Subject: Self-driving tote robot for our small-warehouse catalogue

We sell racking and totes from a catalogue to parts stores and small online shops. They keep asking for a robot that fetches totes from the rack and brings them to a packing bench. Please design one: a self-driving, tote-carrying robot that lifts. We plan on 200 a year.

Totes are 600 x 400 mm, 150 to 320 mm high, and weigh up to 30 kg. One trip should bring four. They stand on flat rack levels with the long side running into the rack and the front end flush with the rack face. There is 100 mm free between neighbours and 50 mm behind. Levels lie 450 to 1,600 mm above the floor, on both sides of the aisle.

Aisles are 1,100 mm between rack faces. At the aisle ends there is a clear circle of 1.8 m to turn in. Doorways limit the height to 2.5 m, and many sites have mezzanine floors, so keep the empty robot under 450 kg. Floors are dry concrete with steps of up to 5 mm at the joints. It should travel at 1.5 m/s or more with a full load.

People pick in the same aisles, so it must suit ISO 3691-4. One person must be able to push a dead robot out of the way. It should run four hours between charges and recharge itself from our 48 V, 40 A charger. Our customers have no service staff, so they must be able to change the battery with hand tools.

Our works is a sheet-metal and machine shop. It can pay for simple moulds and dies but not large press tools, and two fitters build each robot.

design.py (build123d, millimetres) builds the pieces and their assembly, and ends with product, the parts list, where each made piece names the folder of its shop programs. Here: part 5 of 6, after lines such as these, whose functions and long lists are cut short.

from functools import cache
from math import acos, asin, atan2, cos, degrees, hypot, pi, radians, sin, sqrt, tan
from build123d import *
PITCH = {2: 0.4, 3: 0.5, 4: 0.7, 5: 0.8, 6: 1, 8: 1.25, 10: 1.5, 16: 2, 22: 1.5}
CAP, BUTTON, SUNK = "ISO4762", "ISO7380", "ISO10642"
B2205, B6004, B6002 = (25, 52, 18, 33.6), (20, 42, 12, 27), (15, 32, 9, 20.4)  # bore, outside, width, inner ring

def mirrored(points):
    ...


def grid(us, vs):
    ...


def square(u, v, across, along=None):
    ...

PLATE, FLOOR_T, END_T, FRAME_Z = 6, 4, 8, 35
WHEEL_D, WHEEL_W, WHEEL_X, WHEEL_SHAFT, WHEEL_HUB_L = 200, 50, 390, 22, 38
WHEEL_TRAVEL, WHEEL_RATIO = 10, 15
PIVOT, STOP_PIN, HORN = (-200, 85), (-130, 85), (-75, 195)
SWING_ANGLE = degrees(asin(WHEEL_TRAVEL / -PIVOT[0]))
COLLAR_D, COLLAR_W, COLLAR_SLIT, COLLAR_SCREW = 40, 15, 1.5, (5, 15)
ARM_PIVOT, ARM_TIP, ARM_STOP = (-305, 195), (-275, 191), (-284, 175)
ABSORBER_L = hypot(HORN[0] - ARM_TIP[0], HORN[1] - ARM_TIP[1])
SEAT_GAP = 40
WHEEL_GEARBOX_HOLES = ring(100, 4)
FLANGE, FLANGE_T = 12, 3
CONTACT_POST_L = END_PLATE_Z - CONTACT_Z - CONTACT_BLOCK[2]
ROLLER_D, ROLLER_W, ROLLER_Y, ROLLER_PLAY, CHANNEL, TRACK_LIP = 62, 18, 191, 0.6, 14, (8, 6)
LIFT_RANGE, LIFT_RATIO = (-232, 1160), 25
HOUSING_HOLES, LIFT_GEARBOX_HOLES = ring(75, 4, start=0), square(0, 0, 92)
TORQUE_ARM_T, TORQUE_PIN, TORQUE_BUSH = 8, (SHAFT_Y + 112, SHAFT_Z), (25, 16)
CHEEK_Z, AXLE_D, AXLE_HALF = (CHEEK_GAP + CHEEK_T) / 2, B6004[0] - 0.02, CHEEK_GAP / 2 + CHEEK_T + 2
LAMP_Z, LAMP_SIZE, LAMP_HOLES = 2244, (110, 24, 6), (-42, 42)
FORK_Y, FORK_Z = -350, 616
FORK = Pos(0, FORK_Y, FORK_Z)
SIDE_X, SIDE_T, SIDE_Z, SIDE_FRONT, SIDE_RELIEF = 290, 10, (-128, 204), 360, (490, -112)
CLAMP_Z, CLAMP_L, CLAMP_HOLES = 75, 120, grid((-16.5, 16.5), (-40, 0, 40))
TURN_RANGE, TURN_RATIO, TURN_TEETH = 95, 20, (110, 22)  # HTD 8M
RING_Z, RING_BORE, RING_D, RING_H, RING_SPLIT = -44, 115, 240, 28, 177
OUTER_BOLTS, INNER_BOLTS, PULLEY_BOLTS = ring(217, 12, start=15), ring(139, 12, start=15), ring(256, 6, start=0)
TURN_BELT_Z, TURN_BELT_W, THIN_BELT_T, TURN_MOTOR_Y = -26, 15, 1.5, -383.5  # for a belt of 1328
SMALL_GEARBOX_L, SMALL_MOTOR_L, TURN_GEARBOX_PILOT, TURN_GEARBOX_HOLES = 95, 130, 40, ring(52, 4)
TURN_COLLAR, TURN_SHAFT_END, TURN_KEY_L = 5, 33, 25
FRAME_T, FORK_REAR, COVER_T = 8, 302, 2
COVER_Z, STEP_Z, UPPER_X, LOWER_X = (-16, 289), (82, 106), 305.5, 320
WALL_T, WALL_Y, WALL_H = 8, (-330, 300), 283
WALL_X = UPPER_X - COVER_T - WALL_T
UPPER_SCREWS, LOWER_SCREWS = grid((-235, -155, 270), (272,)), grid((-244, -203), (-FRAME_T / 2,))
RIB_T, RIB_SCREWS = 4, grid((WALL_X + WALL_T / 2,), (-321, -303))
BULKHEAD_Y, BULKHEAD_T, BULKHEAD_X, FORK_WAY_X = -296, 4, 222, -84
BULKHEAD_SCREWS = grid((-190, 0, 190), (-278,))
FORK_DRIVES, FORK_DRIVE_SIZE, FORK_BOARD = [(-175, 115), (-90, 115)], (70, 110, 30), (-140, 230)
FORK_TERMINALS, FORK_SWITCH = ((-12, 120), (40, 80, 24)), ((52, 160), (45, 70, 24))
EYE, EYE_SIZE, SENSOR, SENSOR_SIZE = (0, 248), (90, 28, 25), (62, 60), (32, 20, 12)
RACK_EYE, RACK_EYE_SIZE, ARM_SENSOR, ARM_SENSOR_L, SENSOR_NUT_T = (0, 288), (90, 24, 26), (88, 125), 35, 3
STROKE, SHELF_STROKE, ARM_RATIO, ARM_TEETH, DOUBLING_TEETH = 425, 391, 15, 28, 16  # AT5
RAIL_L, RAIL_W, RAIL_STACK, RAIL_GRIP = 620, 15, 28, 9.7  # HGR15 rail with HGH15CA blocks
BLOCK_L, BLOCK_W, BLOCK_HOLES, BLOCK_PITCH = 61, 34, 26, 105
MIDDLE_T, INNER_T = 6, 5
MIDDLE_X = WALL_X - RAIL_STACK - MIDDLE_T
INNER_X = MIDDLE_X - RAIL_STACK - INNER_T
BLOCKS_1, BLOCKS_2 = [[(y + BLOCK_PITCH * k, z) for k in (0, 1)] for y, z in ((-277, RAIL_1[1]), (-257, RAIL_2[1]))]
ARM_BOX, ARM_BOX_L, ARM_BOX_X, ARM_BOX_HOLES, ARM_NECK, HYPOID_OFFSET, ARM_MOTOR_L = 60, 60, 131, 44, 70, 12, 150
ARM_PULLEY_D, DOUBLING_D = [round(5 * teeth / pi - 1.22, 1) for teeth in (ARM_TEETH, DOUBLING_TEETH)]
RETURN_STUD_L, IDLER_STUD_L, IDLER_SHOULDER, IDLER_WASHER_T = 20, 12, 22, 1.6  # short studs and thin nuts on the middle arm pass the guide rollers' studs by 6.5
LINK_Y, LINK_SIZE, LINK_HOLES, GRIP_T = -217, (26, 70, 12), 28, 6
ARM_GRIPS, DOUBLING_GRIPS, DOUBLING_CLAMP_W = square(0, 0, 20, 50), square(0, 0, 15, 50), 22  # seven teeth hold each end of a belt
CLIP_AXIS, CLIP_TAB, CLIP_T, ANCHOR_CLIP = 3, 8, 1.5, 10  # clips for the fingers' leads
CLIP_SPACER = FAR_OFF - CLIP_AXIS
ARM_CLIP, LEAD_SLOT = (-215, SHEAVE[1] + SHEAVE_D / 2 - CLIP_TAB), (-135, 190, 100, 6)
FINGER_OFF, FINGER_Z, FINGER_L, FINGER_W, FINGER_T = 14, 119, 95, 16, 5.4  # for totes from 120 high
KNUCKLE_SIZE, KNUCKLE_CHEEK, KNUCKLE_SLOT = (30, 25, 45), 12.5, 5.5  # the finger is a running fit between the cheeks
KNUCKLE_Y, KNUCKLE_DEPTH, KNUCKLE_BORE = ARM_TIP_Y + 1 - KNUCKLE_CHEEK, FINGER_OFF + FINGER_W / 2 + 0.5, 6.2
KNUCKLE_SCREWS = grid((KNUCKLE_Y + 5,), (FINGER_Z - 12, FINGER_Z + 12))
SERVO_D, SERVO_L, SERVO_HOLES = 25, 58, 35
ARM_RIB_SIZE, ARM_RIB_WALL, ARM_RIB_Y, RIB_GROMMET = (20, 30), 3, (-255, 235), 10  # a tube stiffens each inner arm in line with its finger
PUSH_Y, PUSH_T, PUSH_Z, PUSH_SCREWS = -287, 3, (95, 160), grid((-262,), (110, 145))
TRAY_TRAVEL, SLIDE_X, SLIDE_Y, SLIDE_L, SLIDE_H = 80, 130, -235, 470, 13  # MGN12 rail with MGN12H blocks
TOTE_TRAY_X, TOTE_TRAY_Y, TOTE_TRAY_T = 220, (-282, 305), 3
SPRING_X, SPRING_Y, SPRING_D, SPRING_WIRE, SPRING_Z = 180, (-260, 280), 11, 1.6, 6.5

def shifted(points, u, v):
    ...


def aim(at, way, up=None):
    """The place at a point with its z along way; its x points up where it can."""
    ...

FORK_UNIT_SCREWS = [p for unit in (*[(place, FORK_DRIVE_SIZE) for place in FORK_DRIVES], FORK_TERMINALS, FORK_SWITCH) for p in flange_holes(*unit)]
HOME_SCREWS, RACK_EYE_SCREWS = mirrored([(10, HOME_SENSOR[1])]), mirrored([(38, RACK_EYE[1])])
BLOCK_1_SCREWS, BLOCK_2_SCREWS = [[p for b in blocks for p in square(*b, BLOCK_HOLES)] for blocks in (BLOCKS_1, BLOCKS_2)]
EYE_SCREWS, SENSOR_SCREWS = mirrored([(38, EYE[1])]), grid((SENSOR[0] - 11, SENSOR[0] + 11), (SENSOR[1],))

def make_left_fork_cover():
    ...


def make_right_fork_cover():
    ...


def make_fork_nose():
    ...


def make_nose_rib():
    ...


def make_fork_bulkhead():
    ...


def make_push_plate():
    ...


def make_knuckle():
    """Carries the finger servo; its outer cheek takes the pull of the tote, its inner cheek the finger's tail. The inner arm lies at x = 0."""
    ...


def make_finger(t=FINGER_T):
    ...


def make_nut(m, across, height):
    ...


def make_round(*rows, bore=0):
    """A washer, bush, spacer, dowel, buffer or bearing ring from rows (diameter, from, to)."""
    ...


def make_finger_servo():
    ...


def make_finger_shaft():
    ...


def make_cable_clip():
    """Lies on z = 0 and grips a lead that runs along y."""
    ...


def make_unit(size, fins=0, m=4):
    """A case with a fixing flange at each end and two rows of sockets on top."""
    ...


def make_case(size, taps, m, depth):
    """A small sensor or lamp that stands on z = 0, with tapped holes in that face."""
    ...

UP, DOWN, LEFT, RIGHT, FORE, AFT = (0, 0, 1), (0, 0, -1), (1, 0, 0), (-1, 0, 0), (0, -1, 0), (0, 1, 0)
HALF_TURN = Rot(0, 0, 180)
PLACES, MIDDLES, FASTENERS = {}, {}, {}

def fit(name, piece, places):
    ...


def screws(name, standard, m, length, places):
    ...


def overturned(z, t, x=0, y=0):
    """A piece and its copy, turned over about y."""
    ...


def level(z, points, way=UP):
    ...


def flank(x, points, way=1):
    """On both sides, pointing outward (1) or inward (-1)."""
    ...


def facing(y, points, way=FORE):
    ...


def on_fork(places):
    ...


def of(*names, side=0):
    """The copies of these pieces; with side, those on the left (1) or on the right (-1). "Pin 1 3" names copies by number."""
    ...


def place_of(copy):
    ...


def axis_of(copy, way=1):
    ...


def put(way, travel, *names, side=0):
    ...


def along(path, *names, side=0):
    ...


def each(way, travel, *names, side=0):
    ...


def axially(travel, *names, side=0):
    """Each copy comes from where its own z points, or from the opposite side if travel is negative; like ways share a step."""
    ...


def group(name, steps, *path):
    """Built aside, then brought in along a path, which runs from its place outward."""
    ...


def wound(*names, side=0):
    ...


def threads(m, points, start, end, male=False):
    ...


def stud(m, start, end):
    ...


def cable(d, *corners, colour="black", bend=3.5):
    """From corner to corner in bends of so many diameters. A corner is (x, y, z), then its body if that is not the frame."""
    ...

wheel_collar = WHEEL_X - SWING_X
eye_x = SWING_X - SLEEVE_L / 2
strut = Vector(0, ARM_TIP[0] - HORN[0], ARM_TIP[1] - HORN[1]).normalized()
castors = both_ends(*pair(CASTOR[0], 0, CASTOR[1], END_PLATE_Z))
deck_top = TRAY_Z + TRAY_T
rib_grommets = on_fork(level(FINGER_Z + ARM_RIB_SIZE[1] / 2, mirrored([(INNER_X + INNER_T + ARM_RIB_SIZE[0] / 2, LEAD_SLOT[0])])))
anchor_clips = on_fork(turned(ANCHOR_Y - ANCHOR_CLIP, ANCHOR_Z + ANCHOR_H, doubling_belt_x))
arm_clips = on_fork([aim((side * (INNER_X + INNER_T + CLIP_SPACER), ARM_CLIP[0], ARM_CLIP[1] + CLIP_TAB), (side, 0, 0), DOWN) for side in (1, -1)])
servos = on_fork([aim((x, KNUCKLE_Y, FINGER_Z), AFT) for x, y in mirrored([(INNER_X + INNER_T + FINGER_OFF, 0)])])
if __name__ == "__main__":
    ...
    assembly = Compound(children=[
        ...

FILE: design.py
        *fit("Rib grommet", make_round((RIB_GROMMET + 0.6, -ARM_RIB_WALL, 0), (RIB_GROMMET + 4, 0, 1.5), bore=RIB_GROMMET - 4), rib_grommets),  # Rib grommet
        *screws("Inner block screw", BUTTON, 4, 10, on_fork(flank(INNER_X, BLOCK_2_SCREWS, -1))),  # Inner block screw
        *fit("Push plate", make_push_plate(), [FORK]),  # Push plate
        *screws("Push plate screw", BUTTON, 4, 8, on_fork(flank(INNER_X - PUSH_T, PUSH_SCREWS, -1))),  # Push plate screw
        *fit("Knuckle", make_knuckle(), on_fork(overturned(FINGER_Z, 0, INNER_X + INNER_T, KNUCKLE_Y))),  # Knuckle
        *screws("Knuckle screw", BUTTON, 4, 14, on_fork(flank(INNER_X, KNUCKLE_SCREWS, -1))),  # Knuckle screw
        *fit("Finger servo", make_finger_servo(), servos),  # Finger servo
        *fit("Finger shaft", make_finger_shaft(), [servo * HALF_TURN for servo in servos]),  # Finger shaft
        *screws("Servo screw", CAP, 3, 12, [servo * aim((x, 0, -3), DOWN) for servo in servos for x in (-SERVO_HOLES / 2, SERVO_HOLES / 2)]),  # Servo screw
        *fit("Finger", make_finger(), [servo * Pos(0, 0, KNUCKLE_CHEEK + KNUCKLE_SLOT / 2) * Rot(0, 0, 90) for servo in servos]),  # Finger
        *fit("Clip spacer", make_round((7, 0, CLIP_SPACER), bore=3.2), on_fork(flank(INNER_X + INNER_T, [ARM_CLIP]))),  # Clip spacer
        *fit("Cable clip", make_cable_clip(), anchor_clips + arm_clips),  # Cable clip
        *screws("Anchor clip screw", BUTTON, 3, 6, [clip * Pos(CLIP_TAB, 0, CLIP_T) for clip in anchor_clips]),  # Anchor clip screw
        *screws("Arm clip screw", BUTTON, 3, 18, [clip * Pos(CLIP_TAB, 0, CLIP_T) for clip in arm_clips]),  # Arm clip screw
        # The fork's electrics and covers
        *fit("Fork bulkhead", make_fork_bulkhead(), [FORK]),  # Fork bulkhead

        *screws("Bulkhead screw", BUTTON, 4, 10, on_fork(level(BULKHEAD_T, BULKHEAD_SCREWS))),  # Bulkhead screw
        *fit("Fork drive", make_unit(FORK_DRIVE_SIZE, 7), on_fork(facing(BULKHEAD_Y, FORK_DRIVES))),  # Fork drive
        *fit("Fork terminals", make_unit(FORK_TERMINALS[1]), on_fork(facing(BULKHEAD_Y, [FORK_TERMINALS[0]]))),  # Fork terminals
        *fit("Network switch", make_unit(FORK_SWITCH[1]), on_fork(facing(BULKHEAD_Y, [FORK_SWITCH[0]]))),  # Network switch
        *screws("Fork drive screw", BUTTON, 4, 8, on_fork(facing(BULKHEAD_Y - FLANGE_T, FORK_UNIT_SCREWS))),  # Fork drive screw
        *fit("Depth camera", make_case(EYE_SIZE, shifted(EYE_SCREWS, 0, -EYE[1]), 3, 6), on_fork(facing(BULKHEAD_Y, [EYE]))),  # Depth camera
        *fit("Tote sensor", make_case(SENSOR_SIZE, shifted(SENSOR_SCREWS, -SENSOR[0], -SENSOR[1]), 3, 6), on_fork(facing(BULKHEAD_Y, [SENSOR]))),  # Tote sensor
        *screws("Sensor screw", BUTTON, 3, 8, on_fork(facing(BULKHEAD_Y + BULKHEAD_T, EYE_SCREWS + SENSOR_SCREWS, AFT))),  # Sensor screw
        *fit("Arm sensor", make_round((8, 0, ARM_SENSOR_L)), on_fork(facing(PUSH_Y - 1.5, [ARM_SENSOR]))),  # Arm sensor
        *fit("Arm sensor nut", make_nut(8, 13, SENSOR_NUT_T), on_fork(facing(BULKHEAD_Y, [ARM_SENSOR]) + facing(BULKHEAD_Y + BULKHEAD_T, [ARM_SENSOR], AFT))),  # Arm sensor nut
        *fit("Rack camera", make_case(RACK_EYE_SIZE, shifted(RACK_EYE_SCREWS, 0, -RACK_EYE[1]), 3, 6), on_fork(level(-FRAME_T, [RACK_EYE], DOWN))),  # Rack camera
        *screws("Rack camera screw", BUTTON, 3, 12, on_fork(level(0, RACK_EYE_SCREWS))),  # Rack camera screw
        *fit("Fork nose", make_fork_nose(), [FORK]),  # Fork nose
        *fit("Nose rib", make_nose_rib(), [FORK * Pos(0, 0, WALL_H)]),  # Nose rib
        *screws("Rib screw", BUTTON, 4, 12, on_fork(level(WALL_H + RIB_T, mirrored(RIB_SCREWS)))),  # Rib screw
        *fit("Left fork cover", make_left_fork_cover(), [FORK]),  # Left fork cover
        *fit("Right fork cover", make_right_fork_cover(), [FORK]),  # Right fork cover
        *screws("Fork cover screw", BUTTON, 4, 10, on_fork(flank(UPPER_X, UPPER_SCREWS) + flank(LOWER_X, LOWER_SCREWS))),  # Fork cover screw
    ])

    GREY, PALE, WHITE, DARK, BLACK = "#6f7275 paint", "#a9acaf paint", "#e4e5e7 paint", "#45474a paint", "black paint"
    made = [
        ("mild steel S235", GREY, "Floor plate, Inner web, Bulkhead, Outer web, Pin pad, End plate, Cross web, Absorber lug, Mast pad, Deck bar, Deck lug, Cable rail, Deck post, Switch plate, Foot plate, Deck panel"),
        ("steel DC01", GREY, "Groove wall, End skirt, Tail skirt, Side skirt"),
        ("ABS", GREY, "Front deck, Rear deck"),
        ("mild steel S235", BLACK, "Swing plate, Pivot tube, Head beam, Idler cheek, Stop post"),
        ("mild steel S235", "zinc steel", "Adjusting arm, Turn dog, Torque arm"),
        ("mild steel S235", DARK, "Cross tube, Carriage side, Face plate, Belt lug, Chain arm, Turn plate, Cantilever arm, Flange plate"),
        ("mild steel S235", PALE, "Left bracket, Right bracket"),
        ("steel DC01", PALE, "Shelf, Chain guide"),
        ("steel DC01", DARK, "Lift housing, Peep cover"),
        ("steel DC01", "zinc steel", "Camera bridge, Cable cover"),
        ("steel C45", "blackened steel", "Pivot pin, Lift shaft, Idler axle, Arm shaft"),
        ("alloy steel 42CrMo4", "blackened steel", "Finger"),
        ("aluminium 6063-T6", "aluminium", "Beam"),
        ("aluminium 6063-T6", BLACK, "Cable duct"),
        ("aluminium 6063-T6", "black anodised", "Arm rib"),
        ("aluminium 6061-T6", "aluminium", "Left column, Right column, Bearing housing, Fixed pulley, Turn hub, Motor slide, Pillow block, Wall post, Belt link, Doubling link, Belt anchor, Knuckle"),
        ("aluminium 6061-T6", "black anodised", "Underframe, Fork wall, Middle arm, Inner arm"),
        ("aluminium 5052-H32", "aluminium", "Electronics plate"),
        ("aluminium 5052-H32", "#8f9295 paint", "Left column cover, Right column cover"),
        ("aluminium 5052-H32", WHITE, "Head shroud, Head hood, Carriage guard, Fork nose, Left fork cover, Right fork cover"),
        ("aluminium 5052-H32", BLACK, "Nose rib, Fork bulkhead, Push plate"),
        ("stainless steel 304", "stainless steel", "Tote tray"),
        ("spring steel", "spring steel", "Tray spring"),
        ("copper", "nickel", "Charging contact"),
        ("ABS", "black plastic", "Scanner niche, Head cap"),
        ("ABS", "#a9acaf plastic", "Stop pod, Shelf corner"),
        ("phenolic laminate", "#5a3a22 plastic", "Contact block"),
        ("acetal (POM)", "black plastic", "Nip guard"),
        ("FR4", "green plastic", "IO board"),
    ]
    WHEEL_UNIT = "servo gearmotor 48 V 750 W 3000 rpm, brake and safety encoder, planetary gearbox 15:1"
    LIFT_UNIT = "servo gearmotor 48 V 1000 W 3000 rpm, brake and multi-turn encoder, right-angle hollow-shaft gearbox 25:1"
    TURN_UNIT = "servo gearmotor 48 V 200 W 3000 rpm, brake and multi-turn encoder, planetary gearbox 20:1"
    ARM_UNIT = "servo gearmotor 48 V 400 W 3000 rpm, brake and multi-turn encoder, right-angle hollow-shaft hypoid gearbox 15:1"
    FINGER_UNIT = "geared servo 24 V 8 W, 1.5 N m, with driver and an absolute encoder on its output; reports angle and current over CAN"
    CASTOR_UNIT = "twin-wheel swivel castor 75 mm, polyurethane, 300 kg"
    DRIVE_WHEEL = "drive wheel 200 x 50, polyurethane on cast iron, bore 22 with keyway, 600 kg"
    ABSORBER = "coil-over shock absorber, 200 between eyes as fitted, stroke 30, spring 90 N/mm set to 1700 N"
    TURN_RING = "crossed-roller bearing RU178, 115 x 240 x 28, sealed"
    STOP_BUTTON = "emergency stop button 22 mm, two breaking contacts, 24 V 3 A, with yellow collar"
    CHAIN = "drag chain 18 x 36 inside, R51, 1 m, with end brackets"
    ARM_RAIL, TRAY_RAIL = "ball rail HGR15 x 620 with two HGH15CA blocks", "ball rail MGN12 x 470 with two MGN12H blocks"
    IDLER, SHEAVE_UNIT = "idler pulley AT5, 16 teeth, on a ball-bearing stud M8 x 12", "cable sheave 60 for a 4 mm lead, polyamide, on a ball-bearing stud M8 x 12"
    RETURN_IDLER = "idler pulley AT5, 28 teeth, for a 16 belt, on a stud M8 x 20 with two ball bearings"
    LIFT_BEARING, LIFT_STOP = "self-aligning ball bearing 2205-2RS C3, 25 x 52 x 18", "polyurethane buffer 25 x 30, 3 kN at a stroke of 12, stud M6"
    STOP_PIN_15 = "stop pin 12 x 15, urethane on a steel core, stud M4"
    ALU, STEEL, RUBBER, CASE = "aluminium", "zinc steel", "black rubber", "dark grey plastic"
    bought = {  # what it is sold as, finish, grams, threads
        "Castor plate": (CASTOR_UNIT, STEEL, 600), "Castor fork": (CASTOR_UNIT, STEEL, 500), "Castor wheel": (CASTOR_UNIT, "#b3201c plastic", 450),
        "Wheel gearbox": (WHEEL_UNIT, ALU, 2700, threads(6, WHEEL_GEARBOX_HOLES, 0, -12)),
        "Wheel output": (WHEEL_UNIT, "steel", 1400, threads(8, [(0, 0)], wheel_collar + WHEEL_HUB_L - 1, wheel_collar + WHEEL_HUB_L - 21)),
        "Wheel servo": (WHEEL_UNIT, BLACK, 2700), "Wheel rotor": (WHEEL_UNIT, "steel", 900),
        "Wheel hub": (DRIVE_WHEEL, "cast iron", 2700), "Tyre": (DRIVE_WHEEL, "#b3201c rubber", 520),
        "Absorber body": (ABSORBER, BLACK, 280), "Absorber rod": (ABSORBER, "chrome", 160), "Absorber spring": (ABSORBER, "#b3201c paint", 330),
        "Pivot bush": ("flanged sintered bronze bush 20 x 24 x 22", "bronze", 22),
        "Pivot collar": ("slit clamp collar 20 x 40 x 15", "blackened steel", 100,
                         [{"male": False, "d": 6, "pitch": PITCH[6], "from": [-COLLAR_SLIT / 2, COLLAR_SCREW[1], COLLAR_W / 2], "to": [-13, COLLAR_SCREW[1], COLLAR_W / 2]}]),
        "Lift spacer": ("spacer ring 25.1 x 33 x 10", "steel", 28), "Arm spacer": ("spacer ring 15.1 x 20 x 5", "steel", 5),
        "Eye sleeve": ("hardened spacer sleeve 10.2 x 16 x 22", "steel", 21),
        "Shelf bolt": ("flanged button head screw ISO 7380-2 M6 x 40", STEEL, 11, stud(6, 0, -40)),
        "Pin washer": ("shaft end washer 8.4 x 32 x 3", STEEL, 18), "Wheel washer": ("shaft end washer 8.4 x 32 x 3", STEEL, 18), "Lift washer": ("shaft end washer 8.4 x 32 x 3", STEEL, 18),
        "Turn washer": ("washer 5.3 x 20 x 1.5", STEEL, 4), "Arm washer": ("washer 5.3 x 20 x 1.5", STEEL, 4),
        "Wheel key": ("parallel key DIN 6885 A 6 x 6 x 28", "steel", 8), "Lift shaft key": ("parallel key DIN 6885 A 8 x 7 x 50", "steel", 21),
        "Lift pulley key": ("parallel key DIN 6885 A 8 x 7 x 28", "steel", 12), "Turn key": ("parallel key DIN 6885 A 5 x 5 x 25", "steel", 5),
        "Arm shaft key": ("parallel key DIN 6885 A 6 x 6 x 32", "steel", 9), "Arm pulley key": ("parallel key DIN 6885 A 5 x 5 x 22", "steel", 4),
        "Lift gearbox": (LIFT_UNIT, ALU, 5200, threads(8, LIFT_GEARBOX_HOLES, 0, 14.4)), "Lift output": (LIFT_UNIT, "steel", 1600),
        "Lift servo": (LIFT_UNIT, BLACK, 3200), "Lift rotor": (LIFT_UNIT, "steel", 1000),
        "Lift pulley": ("timing pulley HTD 8M, 30 teeth, for a 25 belt, without hub, bore 25 with keyway", "blackened steel", 950),
        "Lift belt": ("timing belt HTD 8M x 25, steel cord, open length 4256", RUBBER, 700),
        "Lift belt clamp": ("belt clamp plate HTD 8M x 25", ALU, 100, threads(4, CLAMP_HOLES, 0, 9)),
        "Lift bearing inner": (LIFT_BEARING, "steel", 60), "Lift bearing outer": (LIFT_BEARING, "steel", 100),
        "Bearing shim": ("shim ring 45 x 52 x 2", "steel", 8), "Bearing circlip": ("circlip DIN 472 52 x 2", "spring steel", 9),
        "Torque bush": ("rubber bush 25 x 16 in a steel sleeve, core tapped M8", "steel", 35, threads(8, [(0, 0)], 0, TORQUE_BUSH[1])),
        "Lift idler": ("idler pulley HTD 8M, 30 teeth, for a 25 belt, bored for two 6004", ALU, 245),
        "Lower buffer": (LIFT_STOP, RUBBER, 26, stud(6, 0, -10)), "Upper buffer": (LIFT_STOP, RUBBER, 26, stud(6, 0, -10)),
        "Idler shim": ("shim ring DIN 988 20 x 26 x 2", "steel", 3),
        "Guide roller": ("combined roller 62 x 18 with cast polyamide treads, side roller set by an eccentric, stud M16", "black plastic", 360, stud(16, -SIDE_T + 1, -SIDE_T - 10)),
        "Grommet": ("push-in cable grommet for a hole of 14", RUBBER, 1), "Rib grommet": ("push-in cable grommet for a hole of 10", RUBBER, 0.4),
        "Plate spacer": ("spacer 4.3 x 10 x 8", ALU, 1),
        "Computer": ("fanless computer 24 V 40 W with Ethernet, CAN and Wi-Fi on two antenna sockets", ALU, 1200),
        "Antenna": ("flat Wi-Fi antenna 2.4 and 5 GHz, self-adhesive, with 4 m of low-loss coax", "black plastic", 15),
        "Converter": ("DC converter 48 V to 24 V, 240 W", ALU, 550),
        "Safety relay": ("safety controller 24 V 8 W, two channels, speed monitor for two encoders, outputs that select the scanners' fields, delayed relay outputs 8 A", "yellow plastic", 520),
        "Brake release": ("brake release module 24 V 8 A, change-over relays for five brakes, two fused supply inputs", CASE, 240),
        "Main fuse": ("fuse holder with fuse 80 V 100 A", "black plastic", 120),
        "Drive fuses": ("four-way fuse holder with fuses 80 V, three of 40 A and one of 20 A", "black plastic", 130),
        "Base terminals": ("distribution block 24 V 16 A with keyed plugs", CASE, 70), "Fork terminals": ("distribution block 24 V 16 A with keyed plugs", CASE, 70),
        "Brake chopper": ("brake chopper 48 V with resistor, 200 W, 3 kW for 2 s, thermal cut-out", ALU, 1100),
        "Sounder": ("warning sounder 24 V 3 W", "black plastic", 90), "Network switch": ("Ethernet switch 24 V 10 W, three ports, two of them powered", ALU, 110),
        "Converter fuse": ("fuse holder with fuse 80 V 10 A", "black plastic", 35), "Fork fuse": ("two-pole fuse holder with fuses 80 V 20 A", "black plastic", 45),
        "Inertial sensor": ("inertial sensor 24 V 1 W, CAN", ALU, 60),
        "Base drive": ("servo drive 48 V, 30 A, 90 A peak, CANopen, 24 V logic and brake supplies, safe torque off", ALU, 650),
        "Fork drive": ("servo drive 48 V, 12 A, 20 A peak, CANopen, 24 V logic and brake supplies, safe torque off", ALU, 280),
        "Contactor": ("DC contactor 48 V 150 A, coil 24 V, with precharge", "black plastic", 420),
        "Floor camera": ("floor code camera 24 V 5 W with ring light", "black plastic", 220),
        "Battery": ("LiFePO4 battery 48 V 42 Ah with protection board, thermistors, gauge and CAN, 100 A, charge port switched and fused, with a wake-up input", "#2c3e57 paint", 24000),
        "Scanner": ("safety laser scanner 24 V 4 W, PL d, eight switchable sets of protective (to 3 m) and warning fields, two OSSD outputs, automatic restart", "black plastic", 420),
        "Contact post": ("hexagon spacer M6 x 75, male and female", STEEL, 48, stud(6, 0, -END_T) + threads(6, [(0, 0)], CONTACT_POST_L, CONTACT_POST_L - 14)),
        "Contact block washer": ("wide washer ISO 7093 6.4 x 18 x 1.6", STEEL, 2.8),
        "Cable lug": ("angled cable lug 10 mm2, M6, tinned copper", "nickel", 8), "Lug washer": ("conical spring washer DIN 6796 M6", "spring steel", 1.4),
        "Bumper": ("safety contact edge 29 x 15, 24 V, self-adhesive", RUBBER, 520),
        "Corner light": ("LED light strip 24 V 2 W, white, self-adhesive", "white plastic", 14),
        "Head lamp": ("LED marker lamp 24 V 2 W, red", "#d01818 plastic", 20, threads(3, grid((0,), LAMP_HOLES), 0, 4.5)),
        "Slot nut": ("slot nut 8, M5", STEEL, 11, threads(5, [(0, 0)], 0, -6.2)),
        "Stop switch": (STOP_BUTTON, "#e8b812 plastic", 45, stud(22, 0, -12)), "Stop knob": (STOP_BUTTON, "#d01818 plastic", 14),
        "Isolator": ("battery isolator 48 V 150 A", "black plastic", 110, stud(22, 0, -12)),
        "Reset button": ("reset push button 22 mm, 24 V 3 A", "black plastic", 30, stud(22, 0, -12)),
        "Release key": ("key switch 22 mm, 24 V 3 A, three positions, the last one spring-return", "black plastic", 55, stud(22, 0, -12)),
        "Rescue socket": ("panel socket 22 mm, five poles, 60 V 16 A, touch-proof, with cap", "black plastic", 45, stud(22, 0, -12)),
        "Switch nut": ("panel nut M22 x 1.5", "black plastic", 2, threads(22, [(0, 0)], 0, 5)),
        "Limit sensor": ("inductive limit sensor 24 V, breaking contact, 10 mm range", CASE, 110),
        "Home sensor": ("inductive home sensor 24 V, 8 mm range", CASE, 12),
        "Drag chain": (CHAIN, "black plastic", 550), "Chain bracket": (CHAIN, "#a9acaf plastic", 60), "Chain end": (CHAIN, "black plastic", 30),
        "Turn outer ring": (TURN_RING, "steel", 3700), "Turn inner ring": (TURN_RING, "steel", 3100, threads(8, INNER_BOLTS, 0, RING_H)),
        "Turn stop": ("stop pin 25 x 14, urethane on a steel core, stud M8", RUBBER, 30, stud(8, 0, -12)),
        "Turn gearbox": (TURN_UNIT, ALU, 850, threads(5, TURN_GEARBOX_HOLES, 0, -12)), "Turn output": (TURN_UNIT, "steel", 400, threads(5, [(0, 0)], TURN_SHAFT_END, TURN_SHAFT_END - 12.5)),
        "Turn servo": (TURN_UNIT, BLACK, 1100), "Turn rotor": (TURN_UNIT, "steel", 350),
        "Turn pulley": ("timing pulley HTD 8M, 22 teeth, for a 15 belt, bore 14 with keyway", "black anodised", 125),
        "Turn belt": ("timing belt HTD 8M x 15, endless, 1328 long", RUBBER, 115),
        "Arm gearbox": (ARM_UNIT, ALU, 1000, [{"male": False, "d": 5, "pitch": PITCH[5], "from": [-ARM_BOX / 2, y, z], "to": [9 - ARM_BOX / 2, y, z]} for y, z in square(0, ARM_BOX_L / 2, ARM_BOX_HOLES)]),
        "Arm output": (ARM_UNIT, "steel", 280), "Arm servo": (ARM_UNIT, BLACK, 1350), "Arm rotor": (ARM_UNIT, "steel", 450),
        "Arm pulley": ("timing pulley AT5, 28 teeth, for a 16 belt, hub 32, bore 15 with keyway", "blackened steel", 240),
        "Return stud": (RETURN_IDLER, "steel", 42, stud(8, 0, -RETURN_STUD_L)), "Return idler": (RETURN_IDLER, ALU, 75),
        "Idler stud": (IDLER, "steel", 28, stud(8, 0, -IDLER_STUD_L)), "Arm idler": (IDLER, ALU, 16),
        "Sheave stud": (SHEAVE_UNIT, "steel", 28, stud(8, 0, -IDLER_STUD_L)), "Cable sheave": (SHEAVE_UNIT, "black plastic", 45),
        "Cable clip": ("cable clip for 4 mm, screw M3", "black plastic", 0.3), "Clip spacer": ("spacer 3.2 x 7 x 12", ALU, 1),
        "Arm belt": ("timing belt AT5 x 16, polyurethane with steel cord, 1120 N working pull, open length 1325", RUBBER, 72),
        "Doubling belt": ("timing belt AT5 x 10, polyurethane with steel cord, 560 N working pull, open length 1270", RUBBER, 43),
        "Arm belt clamp": ("belt clamp plate AT5 x 16", ALU, 24, threads(3, ARM_GRIPS, 0, GRIP_T)),
        "Doubling clamp": ("belt clamp plate AT5 x 10", ALU, 21, threads(3, DOUBLING_GRIPS, 0, GRIP_T)),
        "Arm rail": (ARM_RAIL, "steel", 900), "Arm block": (ARM_RAIL, "steel", 180, threads(4, square(0, 0, BLOCK_HOLES), RAIL_STACK, RAIL_STACK - 6)),
        "Tray rail": (TRAY_RAIL, "steel", 305), "Tray block": (TRAY_RAIL, "steel", 54, threads(3, square(0, 0, 20), SLIDE_H, SLIDE_H - 4.2)),
        **dict.fromkeys(("Wall stop", "Middle stop", "Tray catch"), (STOP_PIN_15, RUBBER, 7, stud(4, 0, -6))),
        "Tray stop": ("stop pin 12 x 20, urethane on a steel core, stud M4", RUBBER, 9, stud(4, 0, -6)),
        "Spring anchor": ("spring post M3 x 11 with eye", STEEL, 1.3, stud(3, 0, -TOTE_TRAY_T)),
        "Finger servo": (FINGER_UNIT, BLACK, 110), "Finger shaft": (FINGER_UNIT, "steel", 8),
        "Depth camera": ("depth camera 3 W, powered over Ethernet", ALU, 95, threads(3, shifted(EYE_SCREWS, 0, -EYE[1]), 0, 6)),
        "Tote sensor": ("photoelectric sensor 24 V, range 1 m", CASE, 20, threads(3, shifted(SENSOR_SCREWS, -SENSOR[0], -SENSOR[1]), 0, 6)),
        "Rack camera": ("code and distance camera 3 W, powered over Ethernet", "black plastic", 85, threads(3, shifted(RACK_EYE_SCREWS, 0, -RACK_EYE[1]), 0, 6)),
        "Arm sensor": ("inductive sensor M8 x 1, 24 V, 3 mm range on any metal", "nickel", 12, [stud(8, 0, ARM_SENSOR_L - 5)[0] | {"pitch": 1}]),
        "Arm sensor nut": ("sensor nut M8 x 1", "nickel", 2, [threads(8, [(0, 0)], 0, SENSOR_NUT_T)[0] | {"pitch": 1}]),
    }
    standard = {  # screws and plain nuts are set with medium threadlocker
        "ISO2338 8x20": "Arm stop, Foot dowel", "ISO4032 M5": "Contact nut", "ISO4035 M6": "Tension nut", "ISO4017 M6x45": "Tension screw", "ISO4035 M16": "Roller nut",
        "ISO10511 M3": "Corner nut", "ISO10511 M4": "Chain bracket nut", "ISO7040 M8": "Return nut", "ISO4035 M8": "Idler nut", "CLINCH M6": "Shelf nut", "STUD M3x10": "Corner stud",
        "ISO7089 M5": "Slide washer, Contact washer", "ISO7089 M8": "Idler washer", "ISO7089 M10": "Eye washer, Foot washer",
        "BEARING 6004": "Idler bearing inner, Idler bearing outer", "BEARING 6002": "Arm bearing inner, Arm bearing outer",
        "STANDOFF M3x8": "Board standoff", "STANDOFF M5x8": "Hood standoff", "TAPPING 3.5x9.5": "Cap screw",
    }
    pieces = {name: {"folder": name.lower().replace(" ", "_"), "material": material, "finish": finish} for material, finish, names in made for name in names.split(", ")}
    pieces |= {name: dict(zip(("bought", "finish", "grams", "threads"), row)) for name, row in bought.items()}
    pieces |= {name: {"bought": sold_as} for sold_as, names in standard.items() for name in names.split(", ")} | FASTENERS
    pieces["Bearing circlip"]["flexible"] = True
    pieces["Idler axle"]["threads"] = [{"male": False, "d": 6, "pitch": PITCH[6], "from": [B6004[0] / 2, 0, z], "to": [-B6004[0] / 2, 0, z]} for z in (-CHEEK_Z, CHEEK_Z)]

    def joined(how, first, second):
        """Copy by copy; where one list is shorter, each of its copies serves as many of the other."""
        a, b = of(*first.split(", ")), of(*second.split(", "))
        count = max(len(a), len(b))
        return [[a[k * len(a) // count], b[k * len(b) // count], how] for k in range(count)]

    def by_side(how, *pairs):
        return [[a, b, how] for side in (1, -1) for first, second in pairs for a in of(first, side=side) for b in of(second, side=side)]

    def fork_point(x, y, z):
        return [x, y + FORK_Y, z + FORK_Z]

    def hinge(name, on, copy, **words):
        """About the z of a copy."""
        return {"name": name, "type": "hinge", "on": on, "moves": name, "at": list(place_of(copy).position), "axis": axis_of(copy), **words}

    def slide(name, on, moves, at, axis, ends, **words):
        return {"name": name, "type": "slide", "on": on, "moves": moves, "at": list(at), "axis": list(axis), "range": list(ends), **words}

    def geared(rotor, joint, ratio, *between):
        return {"follows": rotor, "drive": joint, "ratio": ratio, "between": list(between), "unit": True}

    def belted(follows, drive, belt, *between, **words):
        return {"follows": follows, "drive": drive, "between": list(between), "belt": belt, **words}

    def drive(joint, motor, rated, peak, speed, brake=True):
        return {"joint": joint, "by": of(*motor), "rated": rated, "peak": peak, "speed": speed, "brake": brake}

    # The arms have their whole stroke across the aisle. Toward the mast the controller lets them out only at a shelf's height, by SHELF_STROKE
    ACROSS = {"turn": 90}
    MAIN_GRIP_SCREWS, INNER_GRIP_SCREWS = "Link clamp screw 1 2 3 4 5 6 7 8", "Link clamp screw 9 10 11 12 13 14 15 16"
    # Each belt is listed with the body that carries its outline
    bodies = {
        "frame": [],
        "lift shaft": of("Lift shaft", "Lift output", "Lift shaft key", "Lift bearing inner", "Lift spacer", "Lift pulley key", "Lift pulley", "Lift washer", "Lift shaft screw"),
        "lift rotor": of("Lift rotor"),
        "carriage": of("Cross tube", "Carriage side", "Face plate", "Belt lug", "Chain arm", "Guide roller", "Roller nut", "Lift belt clamp", "Lift clamp screw", "Chain end", "Chain end screw",
                       "Carriage guard", "Guard screw", "Turn plate", "Cantilever arm", "Flange plate", "Flange screw", "Turn outer ring", "Outer ring screw", "Fixed pulley",
                       "Fixed pulley screw", "Turn stop", "Home sensor", "Home sensor screw"),
        "fork": of("Underframe", "Turn inner ring", "Turn hub", "Inner ring screw", "Turn dog", "Dog screw", "Turn gearbox", "Turn servo", "Turn gearbox screw", "Turn belt",
                   "Motor slide", "Slide washer", "Slide screw", "Nip guard", "Nip guard screw", "Idler washer 1 2", "Return nut", "Wall post", "Post screw", "Post foot screw",
                   "Arm gearbox", "Arm servo", "Arm gearbox screw", "Pillow block", "Arm bearing outer", "Pillow screw", "Tray rail", "Tray rail screw", "Tray stop", "Spring anchor 1 2",
                   "Tray spring", "Fork wall", "Wall screw", "Arm rail 1 2", "Wall rail screw", "Wall stop", "Return stud", "Arm belt", "Belt anchor", "Doubling clamp 3 4",
                   "Anchor clamp screw", "Anchor screw", "Fork bulkhead", "Bulkhead screw", "Fork drive", "Fork drive screw", "Depth camera", "Tote sensor", "Sensor screw", "IO board 2",
                   "Fork terminals", "Network switch", "Arm sensor", "Arm sensor nut", "Rack camera", "Rack camera screw", "Cable cover", "Cable cover screw", "Cable clip 1 2", "Anchor clip screw",
                   "Board standoff 5 6 7 8", "Board screw 5 6 7 8", "Fork nose", "Nose rib", "Rib screw", "Left fork cover", "Right fork cover", "Fork cover screw"),
        "turn pinion": of("Turn output", "Turn key", "Turn pulley", "Turn washer", "Turn pulley screw"),
        "turn rotor": of("Turn rotor"),
        "arm shaft": of("Arm shaft", "Arm output", "Arm shaft key", "Arm bearing inner", "Arm spacer", "Arm pulley key", "Arm pulley", "Arm washer", "Arm shaft screw"),
        "arm rotor": of("Arm rotor"),
        "inner arms": of("Inner arm", "Arm rib", "Arm rib screw", "Rib grommet", "Arm block 5 6 7 8", "Inner block screw", "Push plate", "Push plate screw", "Doubling link", "Doubling clamp 1 2", INNER_GRIP_SCREWS,
                         "Inner link screw", "Knuckle", "Knuckle screw", "Finger servo", "Servo screw", "Clip spacer", "Cable clip 3 4", "Arm clip screw"),
        "tray": of("Tote tray", "Tray block", "Tote tray screw", "Spring anchor 3 4"),
    }
    joints = [
        slide("lift", "frame", "carriage", (0, ROLLER_Y, FORK_Z), UP, LIFT_RANGE),
        hinge("lift shaft", "frame", "Lift shaft-1"),
        hinge("lift rotor", "frame", "Lift rotor-1"),
        {"name": "turn", "type": "hinge", "on": "carriage", "moves": "fork", "at": fork_point(0, 0, RING_Z + RING_H / 2), "axis": list(UP), "range": [-TURN_RANGE, TURN_RANGE]},
        hinge("turn pinion", "fork", "Turn output-1"),
        hinge("turn rotor", "fork", "Turn rotor-1"),
        hinge("arm shaft", "fork", "Arm shaft-1"),
        hinge("arm rotor", "fork", "Arm rotor-1"),
        slide("reach", "fork", "left middle arm", fork_point(WALL_X, *BLOCKS_1[0]), AFT, (0, STROKE), after=ACROSS),
        slide("right reach", "fork", "right middle arm", fork_point(-WALL_X, *BLOCKS_1[0]), AFT, (0, STROKE), after=ACROSS),
        slide("inner reach", "left middle arm", "inner arms", fork_point(MIDDLE_X, *BLOCKS_2[0]), AFT, (0, STROKE), after=ACROSS),
        slide("tray", "fork", "tray", fork_point(SLIDE_X, 0, SLIDE_H), AFT, (0, TRAY_TRAVEL), after=ACROSS),
    ]
    # The controller slows each axis before its ends, by its multi-turn encoder; the stops take what is left if that fails
    stops = [
        {"joint": "lift", "at": LIFT_RANGE[0], "between": ["Carriage side-1", "Lower buffer-1"]},
        {"joint": "lift", "at": LIFT_RANGE[1], "between": ["Carriage side-1", "Upper buffer-1"]},
        {"joint": "turn", "at": -TURN_RANGE, "between": ["Turn dog-1", "Turn stop-1"]},
        {"joint": "turn", "at": TURN_RANGE, "between": ["Turn dog-1", "Turn stop-2"]},
        *[{"joint": joint, "at": at, "between": [f"Arm block-{first + k}", f"{stop}-{number + k}"]}
          for joint, first, stop, number in (("reach", 1, "Wall stop", 1), ("right reach", 3, "Wall stop", 5), ("inner reach", 5, "Middle stop", 1)) for k, at in enumerate((0, STROKE))],
        *[{"joint": "tray", "at": at, "between": ["Tote tray-1", f"Tray stop-{k}"]} for k, at in enumerate((0, TRAY_TRAVEL), 1)],
    ]
    couples = [
        belted("lift shaft", "lift", "Lift belt-1", "Lift belt clamp-1", "Lift pulley-1"),
        geared("lift rotor", "lift shaft", LIFT_RATIO, "Lift rotor-1", "Lift output-1"),
        belted("turn pinion", "turn", "Turn belt-1", "Turn pulley-1", "Fixed pulley-1", crossed=True),  # the belt is not crossed: the pinion walks round the fixed pulley, which turns its sense round
        geared("turn rotor", "turn pinion", TURN_RATIO, "Turn rotor-1", "Turn output-1"),
        belted("arm shaft", "reach", "Arm belt-1", "Arm belt clamp-1", "Arm pulley-1"),
        geared("arm rotor", "arm shaft", ARM_RATIO, "Arm rotor-1", "Arm output-1"),
        belted("right reach", "arm shaft", "Arm belt-2", "Arm pulley-2", "Arm belt clamp-2"),
        # The wall holds the doubling belt's upper run, so its idlers roll along it and the lower run goes twice as far.
        # Ratios of belts are taken on the faces as drawn; on the pitch line this one is 4.5 degrees a millimetre
        belted("left front idler", "reach", "Doubling belt-1", "Belt anchor-1", "Arm idler-1", ratio=-round(degrees(1 / (DOUBLING_D / 2 + THIN_BELT_T)), 4)),
        belted("inner reach", "left front idler", "Doubling belt-1", "Arm idler-1", "Doubling link-1"),
        belted("right front idler", "inner reach", "Doubling belt-2", "Doubling link-2", "Arm idler-3"),
    ]
    drives = [
        drive("lift", ("Lift servo", "Lift rotor"), 1830, 5400, 480),
        drive("turn", ("Turn servo", "Turn rotor"), 55, 160, 180),
        # The fork drive's 20 A set the peak: 700 N a belt, where its 14 teeth in mesh bear 750. A 30 kg tote asks up to 290 N a belt
        drive("reach", ("Arm servo", "Arm rotor"), 780, 1400, 400),
    ]
    loops, springs, wheels = [], [], []
    for n, side, tag in ((1, 1, "left"), (2, -1, "right")):
        swing, wheel, absorber, rod, middle, finger = [f"{tag} {part}" for part in ("swing", "wheel", "absorber", "absorber rod", "middle arm", "finger")]
        bodies |= {
            swing: of("Swing plate", "Pivot tube", "Pivot bush", "Wheel gearbox", "Wheel servo", "Wheel gearbox screw", "Eye sleeve 1 3", "Eye washer 1 3", "Eye screw 1 3", side=side),
            wheel: of("Wheel output", "Wheel key", "Wheel hub", "Tyre", "Wheel washer", "Wheel screw", side=side),
            wheel + " rotor": of("Wheel rotor", side=side),
            absorber: of("Absorber body", "Absorber spring", side=side),
            rod: of("Absorber rod", side=side),
            tag + " lift idler": of("Lift idler", "Idler bearing outer", side=side),
            middle: of("Middle arm", "Arm block 1 2 3 4", "Middle block screw", "Arm rail 3 4", "Middle rail screw", "Middle stop", "Idler stud", "Belt link",
                       "Arm belt clamp", MAIN_GRIP_SCREWS, "Main link screw", "Doubling belt", "Idler washer 3 4 5 6 7 8", "Idler nut", "Sheave stud", "Tray catch", side=side),
            tag + " sheave": [f"Cable sheave-{n}"],
            tag + " arm idler": [f"Return idler-{n}"], tag + " front idler": [f"Arm idler-{2 * n - 1}"], tag + " rear idler": [f"Arm idler-{2 * n}"],
            finger: of("Finger", "Finger shaft", side=side),
        }
        joints += [
            {**hinge(swing, "frame", f"Pivot tube-{n}"), "axis": list(LEFT), "range": [-SWING_ANGLE, SWING_ANGLE]},
            {**hinge(wheel, swing, f"Wheel hub-{n}"), "axis": list(LEFT)},
            {**hinge(wheel + " rotor", swing, f"Wheel rotor-{n}"), "axis": list(LEFT)},
            # The swing's stop pin leaves the absorber this much of its stroke; its eyes would turn all round
            {**hinge(absorber, swing, f"Absorber body-{n}"), "axis": list(LEFT), "range": [-6, 6]},
            slide(rod, absorber, rod, place_of(f"Absorber body-{n}").position, tuple(strut), (-6, 6)),
            hinge(tag + " lift idler", "frame", f"Lift idler-{n}"),
            hinge(tag + " arm idler", "fork", f"Return idler-{n}"),
            hinge(tag + " front idler", middle, f"Arm idler-{2 * n - 1}"),
            hinge(tag + " rear idler", middle, f"Arm idler-{2 * n}"),
            hinge(tag + " sheave", middle, f"Cable sheave-{n}"),
            {**hinge(finger, "inner arms", f"Finger-{n}"), "axis": [0, -side, 0], "range": [0, 90]},
        ]
        stops += [{"joint": swing, "at": way * SWING_ANGLE, "between": [f"Swing plate-{n}", f"Pivot pin-{2 * n}"]} for way in (-1, 1)]
        loops += [{"between": [rod, "frame"], "at": [side * eye_x, *ARM_TIP], "axis": list(LEFT)}]
        seats = [Vector(side * eye_x, *HORN) + strut * reach for reach in (SEAT_GAP, ABSORBER_L - SEAT_GAP)]
        springs += [
            {"copy": f"Absorber spring-{n}", "from": [absorber, list(seats[0])], "to": [rod, list(seats[1])]},
            {"copy": f"Tray spring-{n}", "from": ["tray", fork_point(side * SPRING_X, SPRING_Y[0] + 2, SPRING_Z)], "to": ["fork", fork_point(side * SPRING_X, SPRING_Y[1] - 2, SPRING_Z)]},
        ]
        couples += [
            geared(wheel + " rotor", wheel, WHEEL_RATIO, f"Wheel rotor-{n}", f"Wheel output-{n}"),
            belted(tag + " lift idler", "lift shaft", f"Lift belt-{n}", f"Lift idler-{n}", f"Lift pulley-{n}"),
            belted(tag + " arm idler", "arm shaft", f"Arm belt-{n}", f"Return idler-{n}", f"Arm pulley-{n}"),
            belted(tag + " rear idler", tag + " front idler", f"Doubling belt-{n}", f"Arm idler-{2 * n}", f"Arm idler-{2 * n - 1}"),
        ]
        drives += [drive(wheel, (f"Wheel servo {n}", f"Wheel rotor {n}"), 32, 96, 1030), drive(finger, (f"Finger servo {n}", f"Finger shaft {n}"), 1.5, 3, 300, False)]
        wheels += [[wheel, f"Tyre-{n}"]]
    for n in range(1, len(castors) + 1):
        bodies |= {f"castor {n}": [f"Castor fork-{n}"], f"castor wheel {n}": [f"Castor wheel-{n}"]}
        joints += [hinge(f"castor {n}", "frame", f"Castor fork-{n}"), {**hinge(f"castor wheel {n}", f"castor {n}", f"Castor wheel-{n}"), "axis": list(LEFT)}]
        wheels += [[f"castor wheel {n}", f"Castor wheel-{n}"]]

    joins = [
        *joined("weld", "Floor plate", "Inner web"), *joined("weld", "Floor plate", "Bulkhead"), *joined("weld", "Bulkhead", "End plate"),
        *[[a, b, "weld"] for a in of("Inner web", "Outer web") for b in of("Bulkhead", "End plate")],
        *[[a, b, "weld"] for a in of("Inner web") for b in of("Deck bar", "Cable rail")],
        *by_side("weld", ("Cross web", "Inner web"), ("Cross web", "Outer web"), ("Absorber lug", "Cross web 1 2"), ("Deck lug", "Inner web"), ("Mast pad", "Inner web"), ("Mast pad", "Cross web 3 4 5 6")),
        *joined("weld", "End plate", "Groove wall"), *joined("weld", "End plate 2", "Deck post"), *by_side("weld", ("Deck post", "Switch plate"), ("Outer web", "Pin pad")),
        *by_side("weld", ("Swing plate", "Pivot tube"), ("Face plate", "Carriage side"), ("Belt lug", "Carriage side"), ("Flange plate", "Cantilever arm")),
        *joined("weld", "Cross tube", "Carriage side"), *joined("weld", "Cross tube", "Face plate"), *joined("weld", "Chain arm", "Carriage side 2"),
        *joined("weld", "Turn plate", "Cantilever arm"), *joined("weld", "Turn plate", "Flange plate"),
        *joined("weld", "Head beam", "Idler cheek"), *joined("weld", "Head beam", "Stop post"),
        *joined("weld", "Shelf", "Left bracket"), *joined("weld", "Shelf", "Right bracket"), *joined("weld", "Fork nose", "Nose rib"),
        *by_side("press", ("Pivot bush", "Pivot tube"), ("Arm stop", "Absorber lug"), ("Foot dowel", "Mast pad"),
                 ("Idler bearing outer", "Lift idler"), ("Arm bearing outer", "Pillow block")),
        *joined("press", "Lift shaft", "Lift bearing inner"), *joined("press", "Arm shaft", "Arm bearing inner"),
        *joined("press", "Torque arm", "Torque bush"), *joined("snap", "Bearing housing 2", "Bearing circlip"), *joined("press", "Shelf", "Corner stud"),
        *joined("press", "Electronics plate, Fork bulkhead", "Board standoff"), *joined("press", "Head shroud", "Hood standoff"),
        *joined("press", "Left bracket 1, Right bracket 1, Left bracket 2, Right bracket 2, Left bracket 3, Right bracket 3", "Shelf nut"),
        *joined("press", "End plate", "Grommet 1 2"), *joined("press", "End plate 2", "Grommet 9 10"),
        *joined("press", "Outer web 1", "Grommet 3 4"), *joined("press", "Mast pad", "Grommet 5 6"), *joined("press", "Head beam", "Grommet 7 8 13 14"),
        *joined("press", "Mast pad", "Grommet 11 12"), *by_side("press", ("Arm rib", "Rib grommet")), *joined("clamp", "Pivot collar", "Pivot pin 1 3"),
        *joined("glue", "End skirt, Tail skirt", "Bumper"), *joined("glue", "Front deck, Rear deck", "Corner light"), *joined("glue", "Head cap", "Antenna"),
    ]

    def on_sides(steps):
        return [step for side in (1, -1) for step in steps(side, (side, 0, 0), (-side, 0, 0))]

    def wheel_unit(side, out, back):
        steps = [*put(UP, 50, "Swing plate", side=side), *put(out, 200, "Pivot tube", side=side), *axially(30, "Pivot bush", side=side),
                 *put(back, 80, "Wheel gearbox", "Wheel output", "Wheel servo", "Wheel rotor", side=side), *axially(30, "Wheel gearbox screw", side=side),
                 *put(UP, 20, "Wheel key", side=side), *put(out, 60, "Wheel hub", "Tyre", side=side), *axially(40, "Wheel washer", "Wheel screw", side=side),
                 *put(back, 40, "Absorber body", "Absorber rod", "Absorber spring", side=side), *put(out, 20, "Adjusting arm", side=side), *axially(45, "Eye sleeve", "Eye washer", "Eye screw", side=side)]
        return group(f"wheel unit {side}", steps, (0, 0, 250))

    def arm_unit(side, out, back):
        wall = [*put(UP, 50, "Fork wall", side=side), *put(out, 30, "Wall post", side=side), *axially(30, "Post screw", side=side),
                *put(back, 40, "Arm rail 1 2", "Arm block 1 2 3 4", side=side), *axially(30, "Wall rail screw", "Wall stop", side=side),
                *put(back, 30, "Return stud", "Return idler", side=side), *axially(20, "Idler washer 1 2", "Return nut", side=side)]
        middle = [*put(UP, 50, "Middle arm", side=side), *put(out, 30, "Belt link", side=side), *axially(20, "Main link screw", side=side),
                  *put(out, 30, "Arm belt clamp", side=side), *axially(30, MAIN_GRIP_SCREWS, side=side),
                  *put(back, 30, "Idler stud", "Arm idler", side=side), *put(back, 30, "Sheave stud", "Cable sheave", side=side),
                  *axially(20, "Idler washer 3 4 5 6 7 8", "Idler nut", "Tray catch", side=side)]
        inner = [*put(UP, 50, "Inner arm", side=side), *each(out, 40, "Doubling link", "Knuckle", side=side), *axially(20, "Inner link screw", "Knuckle screw", side=side),
                 *put(UP, 20, "Doubling clamp 1 2", side=side), *axially(30, INNER_GRIP_SCREWS, side=side),
                 *put(UP, 110, "Finger", side=side), *put(FORE, 40, "Finger servo", "Finger shaft", side=side), *axially(20, "Servo screw", "Clip spacer", "Cable clip 3 4", "Arm clip screw", side=side),
                 *put(out, 30, "Arm rib", side=side), *axially(30, "Arm rib screw", side=side), *axially(10, "Rib grommet", side=side)]
        steps = [*wall, *group(f"middle arm {side}", middle, (-40 * side, 0, 0)), *axially(20, "Middle block screw", side=side),
                 *put(back, 40, "Arm rail 3 4", "Arm block 5 6 7 8", side=side), *axially(30, "Middle rail screw", "Middle stop", side=side),
                 *put(UP, 110, "Belt anchor", side=side), *axially(25, "Anchor screw", side=side),
                 *put(back, 40, "Doubling clamp 3 4", side=side), *axially(40, "Anchor clamp screw", "Cable clip 1 2", "Anchor clip screw", side=side),
                 *group(f"inner arm {side}", inner, (-50 * side, 0, 0)), *axially(20, "Inner block screw", side=side), *wound("Doubling belt", side=side)]
        return group(f"arm {side}", steps, (0, 0, 330))

    # Belts are listed as threaded after their clamps. The clamps are in fact tightened on them last, the turn belt is laid round the fixed pulley
    # before the underframe goes on, and the arms' belts, clamped into loops on the bench, go over their pulleys with the slots slack
    order = [
        # The frame is welded
        *put(UP, 50, "Floor plate"), *put(UP, 200, "Inner web"), *put(FORE, 200, "Bulkhead 1"), *put(AFT, 200, "Bulkhead 2"),
        *each(UP, 200, "Outer web", "Pin pad", "Cross web", "Absorber lug", "Mast pad", "Cable rail", "Deck bar", "Deck lug"),
        *put(FORE, 350, "End plate 1"), *put(AFT, 350, "End plate 2"), *each(UP, 160, "Groove wall", "Deck post", "Switch plate"),
        *axially(30, "Foot dowel"), *axially(-30, "Arm stop"), *axially(30, "Grommet 1 2 3 4 5 6 9 10 11 12"),
        *put(DOWN, 130, "Castor plate", "Castor fork", "Castor wheel"), *axially(20, "Castor screw"),
        *on_sides(wheel_unit), *put(UP, 200, "Pivot collar"), *axially(200, "Pivot pin"), *axially(70, "Pin washer", "Pin screw"), *axially(30, "Collar screw", "Arm pivot screw"),
        # Lift drive
        *group("lift drive", [*put(UP, 50, "Lift gearbox", "Lift output", "Lift servo", "Lift rotor"), *put(RIGHT, 20, "Torque arm"), *axially(25, "Lift gearbox screw"),
                              *put(RIGHT, 20, "Torque bush")], (30, 0, 0), (0, 0, 200)),
        *group("lift shaft", [*put(UP, 50, "Lift shaft"), *put(UP, 20, "Lift shaft key")], (900, 0, 0)),
        # Each lift bearing goes onto the shaft in its housing, pressed by a sleeve on its inner ring
        *group("floating bearing", [*put(UP, 50, "Bearing housing 1"), *put(RIGHT, 35, "Lift bearing inner 1", "Lift bearing outer 1")], (220, 0, 0)),
        *group("locating bearing", [*put(UP, 50, "Bearing housing 2"), *put(LEFT, 35, "Bearing shim 1"), *put(LEFT, 35, "Lift bearing inner 2", "Lift bearing outer 2"),
                                    *each(LEFT, 15, "Bearing shim 2", "Bearing circlip")], (-220, 0, 0)),
        *axially(25, "Housing screw", "Torque screw"), *axially(200, "Lift spacer"), *on_sides(lambda side, out, back: along([(0, 0, 12), (200 * side, 0, 0)], "Lift pulley key", side=side)),
        *axially(200, "Lift pulley", "Lift washer", "Lift shaft screw"), *axially(20, "Lower buffer"),
        # Electrics in the base
        *put(UP, 200, "Plate spacer"),
        *group("electronics", [*put(UP, 50, "Electronics plate"), *axially(-20, "Board standoff 1 2 3 4"),
                               *each(UP, 30, "Computer", "Converter", "Safety relay", "Drive fuses", "Base terminals", "Converter fuse", "Fork fuse", "Inertial sensor", "Base drive", "Contactor", "IO board 1"),
                               *axially(20, "Unit screw", "Board screw 1 2 3 4")], (0, 0, 220)),
        *axially(30, "Plate screw"), *put(UP, 200, "Camera bridge"), *axially(20, "Bridge screw"), *put(UP, 150, "Floor camera"), *axially(20, "Floor camera screw"),
        *each(UP, 200, "Brake chopper", "Brake release", "Main fuse"), *along([(0, 0, 10), (100, -70, 0), (0, 0, 200)], "Sounder"), *axially(20, "Frame unit screw", "Contact post"),
        *group("contacts", [*put(UP, 50, "Contact block"), *put(DOWN, 20, "Charging contact"), *axially(30, "Contact screw", "Contact washer", "Contact nut", "Cable lug", "Lug washer", "Lug screw")], (0, 0, -30)),
        *axially(25, "Contact block washer", "Contact block screw"),
        *each(UP, 100, "Scanner niche", "Scanner", "Battery"), *axially(20, "Battery screw", "Scanner screw"),
        *each(UP, 50, "Isolator", "Reset button", "Rescue socket", "Release key"), *on_sides(lambda side, out, back: along([(0, 0, -40), (200 * side, 0, 0)], "Switch nut 4 5 6 7", side=side)),
        # Mast, carriage and head beam
        *group("mast", [*put(UP, 50, "Beam"), *put(LEFT, 120, "Slot nut 1"), *put(RIGHT, 120, "Slot nut 2"), *put(LEFT, 50, "Left column"), *put(RIGHT, 50, "Right column"),
                        *axially(90, "Beam screw"), *put(RIGHT, 30, "Peep cover 1"), *put(LEFT, 30, "Peep cover 2"), *axially(20, "Peep cover screw"),
                        *put(DOWN, 30, "Foot plate"), *axially(40, "Column foot screw")], (0, 0, 60)),
        *axially(35, "Foot washer", "Foot bolt"), *put(LEFT, 50, "Limit sensor 1"),
        *group("carriage", [*put(UP, 50, "Cross tube"), *put(LEFT, 30, "Carriage side 1"), *put(RIGHT, 30, "Carriage side 2"), *put(FORE, 60, "Face plate"),
                            *put(LEFT, 30, "Belt lug 1"), *put(RIGHT, 30, "Belt lug 2"), *put(RIGHT, 30, "Chain arm"), *axially(30, "Guide roller", "Roller nut"), *put(AFT, 30, "Lift belt clamp"),
                            *axially(20, "Lift clamp screw")], (0, 0, 1700)),
        *put(LEFT, 50, "Limit sensor 2"), *axially(50, "Limit sensor screw"),
        *group("head beam", [*put(UP, 50, "Head beam"), *put(UP, 30, "Idler cheek"), *put(DOWN, 30, "Stop post"), *axially(20, "Upper buffer", "Grommet 7 8 13 14")], (0, 0, 150)), *axially(35, "Head screw"),
        *on_sides(lambda side, out, back: group(f"idler {side}", [
            *put(UP, 50, "Lift idler", side=side), *put(RIGHT, 20, "Idler bearing inner 1 3", "Idler bearing outer 1 3", side=side),
            *put(LEFT, 20, "Idler bearing inner 2 4", "Idler bearing outer 2 4", side=side)], (0, 0, 100))),
        *put(UP, 80, "Idler shim"), *axially(80, "Idler axle"), *on_sides(lambda side, out, back: [*put(RIGHT, 16, "Tension nut 1 3", side=side), *put(LEFT, 16, "Tension nut 2 4", side=side)]),
        *axially(60, "Tension screw"), *wound("Lift belt"),
        # The base's and the mast's covers
        *put(LEFT, 30, "Left column cover"), *put(RIGHT, 30, "Right column cover"), *axially(20, "Column cover screw"),
        *put(RIGHT, 80, "Chain guide"), *put(RIGHT, 80, "Cable duct"), *axially(40, "Guide screw", "Duct screw"),
        *put(FORE, 350, "End skirt"), *put(AFT, 350, "Tail skirt"), *axially(20, "End skirt screw"), *put(FORE, 370, "Bumper 1"), *put(AFT, 370, "Bumper 2"),
        *put(LEFT, 30, "Side skirt 1"), *put(RIGHT, 30, "Side skirt 2"), *axially(20, "Side skirt screw"),
        *group("front deck", [*put(UP, 50, "Front deck"), {"put": of("Stop switch 1", "Stop knob 1"), "from": axis_of("Stop switch-1"), "travel": 50}, *axially(40, "Switch nut 1"),
                              *put(FORE, 60, "Corner light 1 2")], (0, 0, 100), (0, -950, 0)),
        # To change the battery, the lowest shelf is unbolted, the rear deck raised, its two lights unplugged under its rim, and the deck drawn back; switches, duct and chain stay
        *group("rear deck", [*put(UP, 50, "Rear deck"), *put(AFT, 60, "Corner light 3 4")], (0, 0, 170), (0, 700, 0)),
        *axially(20, "Rear deck screw"), *put(UP, 60, "Deck panel"), *put(FORE, 300, "Lift housing"), *axially(80, "Panel screw", "Lift housing screw"),
        *on_sides(lambda side, out, back: group(f"stop pod {side}", [*put(UP, 50, "Stop pod", side=side), *put(out, 50, "Stop switch 2 3", "Stop knob 2 3", side=side), *axially(40, "Switch nut 2 3", side=side)], (40 * side, 0, 0))),
        *axially(20, "Pod screw"),
        *put(RIGHT, 80, "Drag chain", "Chain bracket", "Chain end"), *axially(30, "Chain bracket screw", "Chain bracket nut", "Chain end screw"),
        *put(FORE, 80, "Carriage guard"), *axially(20, "Guard screw"),
        # Shelves
        *[step for k in (1, 2, 3) for step in group(f"shelf {k}", [
            *put(UP, 50, f"Shelf {k}"), *each(DOWN, 30, f"Left bracket {k}", f"Right bracket {k}"), *put(UP, 20, f"Corner stud {2 * k - 1} {2 * k}"),
            *put(DOWN, 60, f"Shelf corner {2 * k - 1} {2 * k}"), *axially(20, f"Corner nut {2 * k - 1} {2 * k}", "Shelf nut " + " ".join(str(12 * k - j) for j in range(12)))], (0, 0, 100), (0, 700, 0))],
        *axially(45, "Shelf bolt"),
        # Cantilever and turn bearing
        *group("cantilever", [*put(UP, 50, "Turn plate"), *put(DOWN, 30, "Cantilever arm"), *put(AFT, 30, "Flange plate"), *put(UP, 50, "Turn outer ring", "Turn inner ring"),
                              *axially(40, "Outer ring screw"), *each(UP, 50, "Fixed pulley", "Home sensor", "Turn hub"),
                              *axially(45, "Fixed pulley screw", "Turn stop", "Home sensor screw")], (0, -100, 0)),
        *axially(30, "Flange screw"),
        # The underframe takes its drives on a bench; the tray and the arms follow on the robot
        *group("underframe", [
            *put(UP, 50, "Underframe"), *each(DOWN, 20, "Turn dog", "Rack camera"), *axially(30, "Dog screw", "Rack camera screw"),
            *group("turn drive", [*put(UP, 50, "Motor slide"), *put(UP, 50, "Turn gearbox", "Turn output", "Turn servo", "Turn rotor"), *axially(25, "Turn gearbox screw"), *put(RIGHT, 15, "Turn key")], (0, 0, 50)),
            *axially(40, "Slide washer", "Slide screw", "Turn pulley", "Turn washer", "Turn pulley screw"), *put(DOWN, 30, "Nip guard"), *axially(30, "Nip guard screw"),
            *put(UP, 50, "Arm gearbox", "Arm output", "Arm servo", "Arm rotor"), *axially(25, "Arm gearbox screw"),
            *group("arm shaft", [*put(UP, 50, "Arm shaft"), *put(UP, 20, "Arm shaft key")], (500, 0, 0)),
            *on_sides(lambda side, out, back: group(f"pillow {side}", [*put(UP, 50, "Pillow block", side=side), *put(back, 20, "Arm bearing inner", "Arm bearing outer", side=side)], (80 * side, 0, 0))),
            *axially(25, "Pillow screw"), *axially(50, "Arm spacer"), *put(UP, 15, "Arm pulley key"), *axially(50, "Arm pulley", "Arm washer", "Arm shaft screw"),
            *put(UP, 30, "Tray rail", "Tray block"), *axially(20, "Tray rail screw", "Tray stop", "Spring anchor 1 2"),
            *group("bulkhead", [*put(UP, 50, "Fork bulkhead"), *axially(-20, "Board standoff 5 6 7 8"), *each(FORE, 30, "IO board 2", "Fork drive", "Fork terminals", "Network switch",
                                "Depth camera", "Tote sensor", "Arm sensor"), *axially(40, "Board screw 5 6 7 8", "Fork drive screw", "Sensor screw", "Arm sensor nut")], (0, 10, 0), (0, 0, 300)), *axially(20, "Bulkhead screw"),
        ], (0, 0, 100)),
        *axially(45, "Inner ring screw"), *wound("Turn belt"), *put(UP, 60, "Cable cover"), *axially(20, "Cable cover screw"), *put(UP, 60, "Tray spring"),
        *group("tray", [*put(UP, 50, "Tote tray"), *axially(20, "Spring anchor 3 4")], (0, 0, 300)), *axially(20, "Tote tray screw"),
        *on_sides(arm_unit), *axially(25, "Wall screw", "Post foot screw"), *wound("Arm belt"), *put(UP, 220, "Push plate"), *axially(20, "Push plate screw"),
        *group("nose", [*put(UP, 50, "Fork nose"), *put(AFT, 50, "Nose rib")], (0, -200, 0)), *axially(20, "Rib screw"),
        *put(LEFT, 40, "Left fork cover"), *put(RIGHT, 40, "Right fork cover"), *axially(20, "Fork cover screw"),
        # Head covers
        *[step for k, way in ((1, -1), (2, 1)) for step in group(f"shroud {k}", [
            *put(UP, 50, f"Head shroud {k}"), *axially(-20, "Hood standoff " + " ".join(str(4 * k - j) for j in range(4)))], (0, 260 * way, 0))],
        *axially(20, "Shroud screw"),
        *on_sides(lambda side, out, back: group(f"cap {side}", [*put(UP, 50, f"Head cap {(3 - side) // 2}"), *each(out, 20, "Head lamp", "Antenna", side=side), *axially(15, "Lamp screw", side=side)], (0, 0, 60))),
        *axially(20, "Cap screw"), *put(UP, 220, "Head hood"), *axially(20, "Hood screw"),
    ]

    def socket(unit, end, across=0, base=deck_top):
        (x, y), (width, length, height) = unit
        return (x + across, y + end * (length / 2 - 9), base + height)

    def plug(unit, end, across, out):
        """From y = out into a socket of a unit on the fork's bulkhead."""
        x, z, depth = socket(unit, end, across, 0)
        return [(x, out, z), (x, BULKHEAD_Y - depth, z)]

    def above(point, z):
        return (point[0], point[1], z, *point[3:])

    def hop(d, start, end, z, *way, **words):
        """Up from one socket to height z, along the way, and down into the other."""
        return cable(d, start, above(start, z), *way, above(end, way[-1][2] if way else z), end, **words)

    def ending(d, way, end, z, **words):
        return cable(d, *way, above(end, z), end, **words)

    def forked(*corners, body="fork"):
        return [(*fork_point(*corner), body) for corner in corners]
